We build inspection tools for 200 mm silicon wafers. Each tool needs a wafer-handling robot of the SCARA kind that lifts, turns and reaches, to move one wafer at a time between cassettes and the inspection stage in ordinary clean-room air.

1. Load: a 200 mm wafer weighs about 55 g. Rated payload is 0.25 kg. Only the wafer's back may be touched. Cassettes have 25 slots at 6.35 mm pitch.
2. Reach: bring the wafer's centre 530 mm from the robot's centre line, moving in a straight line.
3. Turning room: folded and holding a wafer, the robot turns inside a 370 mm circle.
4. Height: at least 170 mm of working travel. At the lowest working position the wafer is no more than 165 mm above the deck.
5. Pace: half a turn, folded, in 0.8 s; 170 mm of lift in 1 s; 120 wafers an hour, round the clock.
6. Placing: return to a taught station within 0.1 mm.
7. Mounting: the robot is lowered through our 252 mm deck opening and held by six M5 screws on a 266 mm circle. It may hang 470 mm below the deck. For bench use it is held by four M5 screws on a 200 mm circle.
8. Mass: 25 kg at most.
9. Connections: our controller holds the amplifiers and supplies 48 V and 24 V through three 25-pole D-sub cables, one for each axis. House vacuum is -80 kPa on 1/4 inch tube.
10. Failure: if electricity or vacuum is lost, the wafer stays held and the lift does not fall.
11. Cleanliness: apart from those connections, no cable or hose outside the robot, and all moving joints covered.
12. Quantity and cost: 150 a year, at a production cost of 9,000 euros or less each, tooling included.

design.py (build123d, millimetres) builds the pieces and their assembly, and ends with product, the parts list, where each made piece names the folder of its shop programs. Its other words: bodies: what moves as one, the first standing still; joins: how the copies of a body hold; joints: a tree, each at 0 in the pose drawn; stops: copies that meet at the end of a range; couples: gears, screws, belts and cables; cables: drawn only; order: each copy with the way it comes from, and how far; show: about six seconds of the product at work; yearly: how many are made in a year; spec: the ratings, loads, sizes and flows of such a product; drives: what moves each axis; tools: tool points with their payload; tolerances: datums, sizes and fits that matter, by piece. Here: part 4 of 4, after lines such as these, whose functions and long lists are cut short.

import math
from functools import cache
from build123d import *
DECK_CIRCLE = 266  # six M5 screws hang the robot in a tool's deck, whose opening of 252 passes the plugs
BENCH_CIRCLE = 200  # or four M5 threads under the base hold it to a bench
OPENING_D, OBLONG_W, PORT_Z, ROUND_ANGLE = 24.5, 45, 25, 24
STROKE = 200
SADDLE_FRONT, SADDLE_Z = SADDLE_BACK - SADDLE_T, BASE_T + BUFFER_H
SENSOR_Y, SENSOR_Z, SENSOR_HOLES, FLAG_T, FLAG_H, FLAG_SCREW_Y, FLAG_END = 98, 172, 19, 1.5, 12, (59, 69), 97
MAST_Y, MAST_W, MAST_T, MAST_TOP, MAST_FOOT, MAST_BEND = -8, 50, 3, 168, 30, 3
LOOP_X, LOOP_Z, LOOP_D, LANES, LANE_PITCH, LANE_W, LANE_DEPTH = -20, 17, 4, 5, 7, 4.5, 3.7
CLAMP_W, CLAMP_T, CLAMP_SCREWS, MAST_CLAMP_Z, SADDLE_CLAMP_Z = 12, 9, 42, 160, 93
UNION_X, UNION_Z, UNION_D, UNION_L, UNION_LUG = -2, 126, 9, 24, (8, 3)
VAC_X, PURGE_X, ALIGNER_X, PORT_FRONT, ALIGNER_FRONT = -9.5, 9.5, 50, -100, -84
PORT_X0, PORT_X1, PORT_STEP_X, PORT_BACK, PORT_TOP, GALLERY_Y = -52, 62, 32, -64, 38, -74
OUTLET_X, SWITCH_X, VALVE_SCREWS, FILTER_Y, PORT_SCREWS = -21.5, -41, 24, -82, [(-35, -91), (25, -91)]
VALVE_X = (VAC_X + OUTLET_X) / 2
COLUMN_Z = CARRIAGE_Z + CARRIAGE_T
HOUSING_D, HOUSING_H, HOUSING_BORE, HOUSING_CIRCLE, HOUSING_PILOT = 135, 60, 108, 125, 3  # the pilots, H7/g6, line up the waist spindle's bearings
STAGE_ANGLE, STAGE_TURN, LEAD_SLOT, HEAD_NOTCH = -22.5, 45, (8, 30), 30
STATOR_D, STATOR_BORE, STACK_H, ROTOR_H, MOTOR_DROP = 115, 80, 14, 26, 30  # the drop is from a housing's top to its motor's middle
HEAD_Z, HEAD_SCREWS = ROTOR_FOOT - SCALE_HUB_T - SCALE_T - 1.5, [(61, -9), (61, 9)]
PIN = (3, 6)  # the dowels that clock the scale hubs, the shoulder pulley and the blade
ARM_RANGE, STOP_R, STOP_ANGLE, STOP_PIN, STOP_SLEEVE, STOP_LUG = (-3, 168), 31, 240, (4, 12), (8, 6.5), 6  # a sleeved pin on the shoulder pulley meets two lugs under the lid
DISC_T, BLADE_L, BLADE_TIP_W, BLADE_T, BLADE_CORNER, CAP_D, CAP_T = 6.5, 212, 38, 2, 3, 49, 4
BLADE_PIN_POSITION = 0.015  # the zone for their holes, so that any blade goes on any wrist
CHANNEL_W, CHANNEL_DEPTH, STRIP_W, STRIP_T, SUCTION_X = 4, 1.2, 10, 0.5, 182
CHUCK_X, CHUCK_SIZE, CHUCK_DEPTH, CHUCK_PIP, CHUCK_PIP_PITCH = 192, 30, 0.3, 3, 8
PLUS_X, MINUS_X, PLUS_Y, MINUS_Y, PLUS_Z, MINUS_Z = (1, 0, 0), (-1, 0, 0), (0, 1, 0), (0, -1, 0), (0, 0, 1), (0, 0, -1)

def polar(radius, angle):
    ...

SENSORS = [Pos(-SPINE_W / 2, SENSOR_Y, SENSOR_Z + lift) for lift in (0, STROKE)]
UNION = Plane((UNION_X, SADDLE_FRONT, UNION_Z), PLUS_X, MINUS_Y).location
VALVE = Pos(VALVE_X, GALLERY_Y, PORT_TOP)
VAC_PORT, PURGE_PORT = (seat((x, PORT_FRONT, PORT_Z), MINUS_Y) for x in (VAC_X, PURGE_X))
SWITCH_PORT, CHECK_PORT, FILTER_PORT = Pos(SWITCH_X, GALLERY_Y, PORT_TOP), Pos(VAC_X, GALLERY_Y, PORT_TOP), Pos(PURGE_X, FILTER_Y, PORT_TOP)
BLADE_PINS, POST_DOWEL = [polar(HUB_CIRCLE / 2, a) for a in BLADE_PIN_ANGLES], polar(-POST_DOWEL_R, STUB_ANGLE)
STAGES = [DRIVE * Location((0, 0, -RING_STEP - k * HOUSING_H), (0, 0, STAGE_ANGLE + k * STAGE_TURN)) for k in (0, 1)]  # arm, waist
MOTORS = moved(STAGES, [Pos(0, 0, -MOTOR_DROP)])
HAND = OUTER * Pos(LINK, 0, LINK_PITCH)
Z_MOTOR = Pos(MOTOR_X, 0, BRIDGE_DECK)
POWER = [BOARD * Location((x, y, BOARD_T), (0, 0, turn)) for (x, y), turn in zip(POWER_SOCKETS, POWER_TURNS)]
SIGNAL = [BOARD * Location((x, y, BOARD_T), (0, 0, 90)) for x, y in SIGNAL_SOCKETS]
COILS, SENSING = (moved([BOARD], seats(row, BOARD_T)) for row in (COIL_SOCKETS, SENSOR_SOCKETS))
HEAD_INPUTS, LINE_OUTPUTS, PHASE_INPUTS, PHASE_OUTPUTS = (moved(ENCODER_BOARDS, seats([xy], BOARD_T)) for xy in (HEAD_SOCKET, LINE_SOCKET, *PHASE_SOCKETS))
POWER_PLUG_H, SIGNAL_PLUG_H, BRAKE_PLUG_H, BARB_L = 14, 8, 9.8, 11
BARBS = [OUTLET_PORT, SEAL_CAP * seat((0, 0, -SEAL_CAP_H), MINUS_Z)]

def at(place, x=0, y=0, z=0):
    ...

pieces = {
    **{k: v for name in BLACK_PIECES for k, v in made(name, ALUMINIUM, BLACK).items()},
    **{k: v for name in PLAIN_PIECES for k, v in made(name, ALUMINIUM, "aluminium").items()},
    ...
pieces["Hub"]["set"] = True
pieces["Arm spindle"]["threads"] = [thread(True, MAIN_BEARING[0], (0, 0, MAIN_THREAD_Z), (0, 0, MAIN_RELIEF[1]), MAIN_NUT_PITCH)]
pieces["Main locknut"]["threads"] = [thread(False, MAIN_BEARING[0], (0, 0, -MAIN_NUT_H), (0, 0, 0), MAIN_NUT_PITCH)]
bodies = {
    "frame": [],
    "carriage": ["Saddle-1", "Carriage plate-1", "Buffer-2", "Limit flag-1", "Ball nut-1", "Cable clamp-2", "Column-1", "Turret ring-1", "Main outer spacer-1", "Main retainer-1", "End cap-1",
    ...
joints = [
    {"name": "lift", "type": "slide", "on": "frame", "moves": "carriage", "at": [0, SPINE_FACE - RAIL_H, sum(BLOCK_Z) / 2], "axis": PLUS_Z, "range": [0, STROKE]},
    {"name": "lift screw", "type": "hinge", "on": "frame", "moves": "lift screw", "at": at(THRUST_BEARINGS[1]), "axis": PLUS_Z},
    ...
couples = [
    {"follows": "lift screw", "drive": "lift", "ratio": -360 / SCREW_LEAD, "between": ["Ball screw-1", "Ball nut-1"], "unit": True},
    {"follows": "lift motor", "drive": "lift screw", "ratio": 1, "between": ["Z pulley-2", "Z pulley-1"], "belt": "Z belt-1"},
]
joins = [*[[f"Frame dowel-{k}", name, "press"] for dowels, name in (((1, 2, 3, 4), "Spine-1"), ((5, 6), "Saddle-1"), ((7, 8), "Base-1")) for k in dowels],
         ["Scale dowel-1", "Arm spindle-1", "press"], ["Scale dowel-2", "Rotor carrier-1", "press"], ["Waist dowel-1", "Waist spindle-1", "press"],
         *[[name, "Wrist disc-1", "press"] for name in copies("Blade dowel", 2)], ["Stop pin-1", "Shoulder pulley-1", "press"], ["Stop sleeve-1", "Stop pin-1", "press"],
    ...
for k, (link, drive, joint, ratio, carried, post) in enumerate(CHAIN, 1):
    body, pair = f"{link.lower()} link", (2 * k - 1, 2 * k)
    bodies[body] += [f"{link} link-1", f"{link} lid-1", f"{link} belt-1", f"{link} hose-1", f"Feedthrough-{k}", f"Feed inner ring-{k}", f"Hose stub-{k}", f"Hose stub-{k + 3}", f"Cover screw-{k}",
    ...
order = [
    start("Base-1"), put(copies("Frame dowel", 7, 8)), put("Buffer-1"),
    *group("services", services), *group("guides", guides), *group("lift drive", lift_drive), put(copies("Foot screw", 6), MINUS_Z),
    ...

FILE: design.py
def cable(d, finish, *legs):
    """Legs are (body, [(point, direction), ...])."""
    return {"d": d, "finish": finish, "through": [[body, [round(v, 2) for v in point], [round(v, 3) for v in way]] for body, points in legs for point, way in points]}


def plugged(socket, height, way):
    return at(socket, z=height), way


def round_axis(radius, angle, z, out=0, up=0):
    return (*polar(radius, angle), z), (*polar(out, angle), up)


def s_bend(start, end):
    """Two like arcs between two points at which a cable runs upward."""
    chord = (Vector(end) - Vector(start)).normalized()
    return [(start, PLUS_Z), (tuple((Vector(start) + Vector(end)) / 2), tuple(chord * 2 * chord.Z - Vector(PLUS_Z))), (end, PLUS_Z)]


def lane_top(lane):
    return LOOP_X + lane * LANE_PITCH, SADDLE_FRONT - LOOP_D / 2, SADDLE_CLAMP_Z + CLAMP_W / 2


def loop(lane, finish, before, after):
    """Over the mast, down in a hanging loop that pays out the stroke, and up through the saddle's clamp."""
    (x, moving, _), fixed = lane_top(lane), MAST_Y + LOOP_D / 2
    bend = (moving - fixed) / 2
    return cable(LOOP_D, finish,
                 ("frame", [*before, ((x, fixed - 30, MAST_TOP), PLUS_Z), ((x, fixed - 15, MAST_TOP + 15), PLUS_Y), ((x, fixed, MAST_TOP), MINUS_Z), ((x, fixed, MAST_CLAMP_Z - 8), MINUS_Z),
                            ((x, fixed, LOOP_Z + bend), MINUS_Z), ((x, fixed + bend, LOOP_Z), PLUS_Y)]),
                 ("carriage", [((x, moving, LOOP_Z + bend), PLUS_Z), *after]))


def loop_cable(lane, finish, source, socket, height):
    (x, y, z), bend = lane_top(lane), 3 * LOOP_D
    return loop(lane, finish, [plugged(source, height, PLUS_Y)],
                [((x, y, z), PLUS_Z), ((x, y - bend, z + bend), MINUS_Y), (at(socket, 0, -bend, height + bend), PLUS_Z), plugged(socket, height, PLUS_Y)])


def drive_lead(d, finish, socket, height, radius, angle, *onward):
    """From its plug on the saddle, through the carriage plate's opening, and up between the drive and the column."""
    turn = at(socket, 0, 3 * d, height + 3 * d)
    return cable(d, finish, ("carriage", [plugged(socket, height, MINUS_Y), (turn, PLUS_Z), *s_bend((*turn[:2], COLUMN_Z + 5), (*polar(radius, angle), COLUMN_Z + 70)), *onward]))


def motor_lead(k):
    angle, z, run = STAGE_ANGLE + k * STAGE_TURN + 180, at(MOTORS[k])[2] + STACK_H / 2 + 3, HOUSING_D / 2 + 4
    return drive_lead(LOOP_D, "black rubber", PHASE_OUTPUTS[k], POWER_PLUG_H, run, angle,
                      round_axis(run, angle, z - 14, up=1), round_axis(STATOR_D / 2, angle, z, out=-1), round_axis(HOUSING_BORE / 2 - 1, angle, z, out=-1))


def head_lead(k):
    angle, z, run = STAGE_ANGLE + k * STAGE_TURN, at(STAGES[k])[2] + HEAD_Z - 5, 75.5
    return drive_lead(3, "grey rubber", HEAD_INPUTS[k], SIGNAL_PLUG_H, run, angle, round_axis(run, angle, z - 9.5, up=1), round_axis(66, angle, z, out=-1))


def fixed_lead(d, finish, *points):
    return cable(d, finish, ("frame", points))


def single_lead(socket, unit, x, side, finish):
    return fixed_lead(1.2, finish, (at(socket, -side, 0, SIGNAL_PLUG_H), PLUS_Y), ((x + side, -82, 100), MINUS_Z), (at(unit, side), MINUS_Z))


def sensor_lead(k):
    x, y, z = at(SENSORS[k], -12, 1)
    return fixed_lead(3, "grey rubber", ((x, y, z), MINUS_X), ((x - 14, y - 6 - 5 * k, z - 16), MINUS_Z), ((x - 14, y - 6 - 5 * k, SENSOR_Z - 24), MINUS_Z),
                      ((x - 16 - 4 * k, 60, 118 + 6 * k), MINUS_Y),
                      ((x - 4 * k, -40, 121 + 4 * k), MINUS_Y), ((-25, -68 - 6 * k, at(SENSING[k])[2]), PLUS_X), plugged(SENSING[k], SIGNAL_PLUG_H, MINUS_Y))


# The controller is a separate box. It swings the waist at 360 deg/s only with the arm folded, between 75 and 130 deg (0.06 kg m2 with the payload), and at 90 deg/s
# otherwise (0.23 kg m2 stretched). At 3 N m the waist thus stops in 0.13 s, within 23 deg folded and 6 deg stretched; from 360 deg/s and stretched it would take 0.48 s.
# The stop button makes a controlled stop (IEC 60204-1, category 1), timed on that worst case. So does a failure of the mains, for the controller is buffered for 1 s.
#   At once: the amplifiers brake all three axes at peak torque.
#   At 0.6 s: the safety relay inhibits the waist and arm bridges, and takes the 24 V off pin 7 of the bottom plug; the Z brake closes while its amplifier still holds.
#   At 0.65 s: it cuts the 48 V, and pin 7 of the other two plugs, whose relays thus change over without current. A reset closes these relays before it frees the bridges.
# The rails; those of 24 V come from one supply of 1 A in the controller:
#   48 V, 5 A peak a phase, from the waist amplifier: top plug, two pins a phase, 3.5 mm tracks, relay K1, motor socket 1, loop, left encoder board, lower stator.
#   48 V, 5 A peak a phase, from the arm amplifier: middle plug, relay K2, motor socket 2, and likewise over the right encoder board to the upper stator.
#   48 V, 8 A peak a phase, from the Z amplifier: bottom plug, 3.5 mm tracks, motor socket 3, Z motor.
#   The fourth core of each motor cable earths that motor's frame. No mains enters the robot.
#   24 V, 20 mA, on pin 7 of the top and middle plugs: the coils of K1 and K2. Whenever one drops, its changeover contacts take the motor's U and W off the amplifier,
#     and only then tie them to V. No amplifier is shorted; the winding brakes its axis, with 1.3 A at most (3.8 V on its own 3 ohm at 360 deg/s).
#   24 V, 0.3 A, on pin 7 of the bottom plug: two make contacts of relay K3, brake socket, Z brake. The coil of K3 lies between pin 6 and the Z amplifier's brake output
#     on pin 10, which sinks only while that amplifier holds the load. So the brake is shut before the servo is enabled, and after a trip, a blown fuse or a stop;
#     with its 33 V zener clamp it closes in about 30 ms, in which the carriage sinks 1 mm.
#   24 V, 0.3 A, fused in the controller, on pin 6 of the bottom plug: K3 (20 mA), the 5 V converter, and coil socket, valve (0.05 A, switched by the board's transistor).
#   5 V, 0.5 A: signal sockets 1 and 2, loop, encoder boards, read heads; signal socket 3, Z encoder; sensor sockets 1 to 3, lower limit, upper limit and vacuum switch.
#   All three encoders are absolute (BiSS-C over RS-422), so the amplifiers commutate and know the pose at power-up without a move. The limits trip 6 mm before the buffers.
#   Vacuum: red fitting, orifice, check valve, valve, switch, barb, loop, union, seal cap, waist spindle, three feedthroughs and posts, blade. The robot has no fan.
#     The valve passes the vacuum when it is dead, and vents the blade only while pin 9 of the top plug is high, so the wafer stays gripped through a stop, a power failure
#     or a pulled plug. At the switch's -50 kPa the blade holds 13 N by friction; the payload pulls 6 N at the most.
UNION_MOUTHS = [at(UNION, 0, k * UNION_L / 2, UNION_D / 2) for k in (-1, 1)]

cables = [
    loop_cable(-2, "black rubber", POWER[0], PHASE_INPUTS[1], POWER_PLUG_H), loop_cable(-1, "grey rubber", SIGNAL[0], LINE_OUTPUTS[1], SIGNAL_PLUG_H),
    loop_cable(0, "black rubber", POWER[1], PHASE_INPUTS[0], POWER_PLUG_H), loop_cable(1, "grey rubber", SIGNAL[1], LINE_OUTPUTS[0], SIGNAL_PLUG_H),
    loop(2, "blue plastic", [plugged(BARBS[0], BARB_L, MINUS_X), ((PORT_X0 - BARB_L - 17, GALLERY_Y + 2, PORT_Z + 17), PLUS_Z), ((-50, -48, 72), (1, 0.6, 0.6)), ((LOOP_X, -28, 110), PLUS_Z)],
         s_bend(lane_top(2), UNION_MOUTHS[0])),
    cable(LOOP_D, "blue plastic", ("carriage", [(UNION_MOUTHS[1], PLUS_Z), *s_bend((*UNION_MOUTHS[1][:2], COLUMN_Z + 5), at(BARBS[1], z=BARB_L))])),
    motor_lead(0), motor_lead(1), head_lead(0), head_lead(1), sensor_lead(0), sensor_lead(1),
    fixed_lead(4, "black rubber", plugged(POWER[2], POWER_PLUG_H, PLUS_Y), ((0, -66, 82), PLUS_X), (at(Z_MOTOR, 0, -26, 50), PLUS_Y)),
    fixed_lead(3, "black rubber", plugged(COILS[0], BRAKE_PLUG_H, PLUS_Y), (at(Z_MOTOR, 0, -26, 80), PLUS_Y)),
    fixed_lead(4, "grey rubber", plugged(SIGNAL[2], SIGNAL_PLUG_H, PLUS_Y), ((60, -64, 112), PLUS_Z), (at(Z_MOTOR, 0, -26, 112), PLUS_Y)),
    *[single_lead(COILS[1], VALVE * Pos(0, 0, 30), -10, side, colour) for side, colour in ((-1, "red plastic"), (1, "black plastic"))],
    *[single_lead(SENSING[2], SWITCH_PORT * Pos(0, 0, 24), -24, side, colour) for side, colour in ((-2, "red plastic"), (0, "black plastic"), (2, "white plastic"))],
]

PAYLOAD, CHUCK = 0.25, at(HAND, CHUCK_X, 0, DISC_T + BLADE_T)

product = {
    "name": "Three-axis wafer robot",
    "yearly": 150,
    "pieces": pieces,
    "bodies": bodies,
    "joins": joins,
    "joints": joints,
    "couples": couples,
    "stops": [{"joint": "lift", "at": 0, "between": ["Saddle-1", "Buffer-1"]}, {"joint": "lift", "at": STROKE, "between": ["Buffer-2", "Flange-1"]},
              *[{"joint": "arm", "at": end, "between": ["Shoulder lid-1", "Stop sleeve-1"]} for end in ARM_RANGE]],
    "drives": [
        {"joint": "lift", "by": ["Z motor-1", "Z rotor-1"], "rated": 360, "peak": 1080, "speed": 250, "brake": True},
        {"joint": "waist", "by": ["Stator-2", "Rotor-2"], "rated": 1.2, "peak": 3, "speed": 360},
        {"joint": "arm", "by": ["Stator-1", "Rotor-1"], "rated": 1.2, "peak": 3, "speed": 180, "with": "waist"},
    ],
    "tools": [{"on": "Blade-1", "at": CHUCK, "payload_kg": PAYLOAD}],
    "spec": {
        "grams": 20000,
        "volts": 48,
        "mates": [["Flange-1", f"PCD {DECK_CIRCLE}"], ["Base-1", f"PCD {BENCH_CIRCLE}"]],
        "loads": [{"on": "Blade-1", "newtons": 9.81 * PAYLOAD, "way": MINUS_Z, "at": CHUCK}],
        "flows": [{"of": "air", "bar": -0.8, "in": mouth, "out": end, "bore": bore} for mouth, end, bore in (
            (at(HAND, SUCTION_X, 0, DISC_T + BLADE_T - 0.6), at(BARBS[1], z=BARB_L - 1), 0.7),  # blade to the hose loop
            (at(BARBS[0], z=BARB_L - 1), at(VALVE, OUTLET_X - VALVE_X, 0, 2), 1.5),  # hose loop to the valve
            (at(VALVE, VAC_X - VALVE_X, 0, 2), at(VAC_PORT, z=10), 0.7))],  # valve to the supply, through the check valve and the orifice
    },
    "tolerances": {piece: {"general": "ISO 2768-mK", "datums": [[0, CAP_D / 2, seat_z], [*BLADE_PINS[0], middle]],
                           "features": [{"at": [*hole, middle], "d": PIN[0], "size": "H7", "position": BLADE_PIN_POSITION} for hole in BLADE_PINS]}
                   for piece, seat_z, middle in (("Wrist disc", DISC_T, DISC_T / 2), ("Blade", 0, BLADE_T / 2))},
    "cables": cables,
    "order": order,
    "show": [
        {"move": {"lift": 10}, "seconds": 0.4},
        {"move": {"arm": 115}, "seconds": 1},
        {"move": {"waist": 150, "lift": 170}, "seconds": 1.3},
        {"move": {"arm": 10}, "seconds": 1},
        {"move": {"lift": 160}, "seconds": 0.4},
        {"move": {"arm": 115}, "seconds": 0.9},
        {"move": {"waist": 0, "lift": 0}, "seconds": 1.1},
        {"move": {"arm": 0}, "seconds": 0.9},
    ],
}
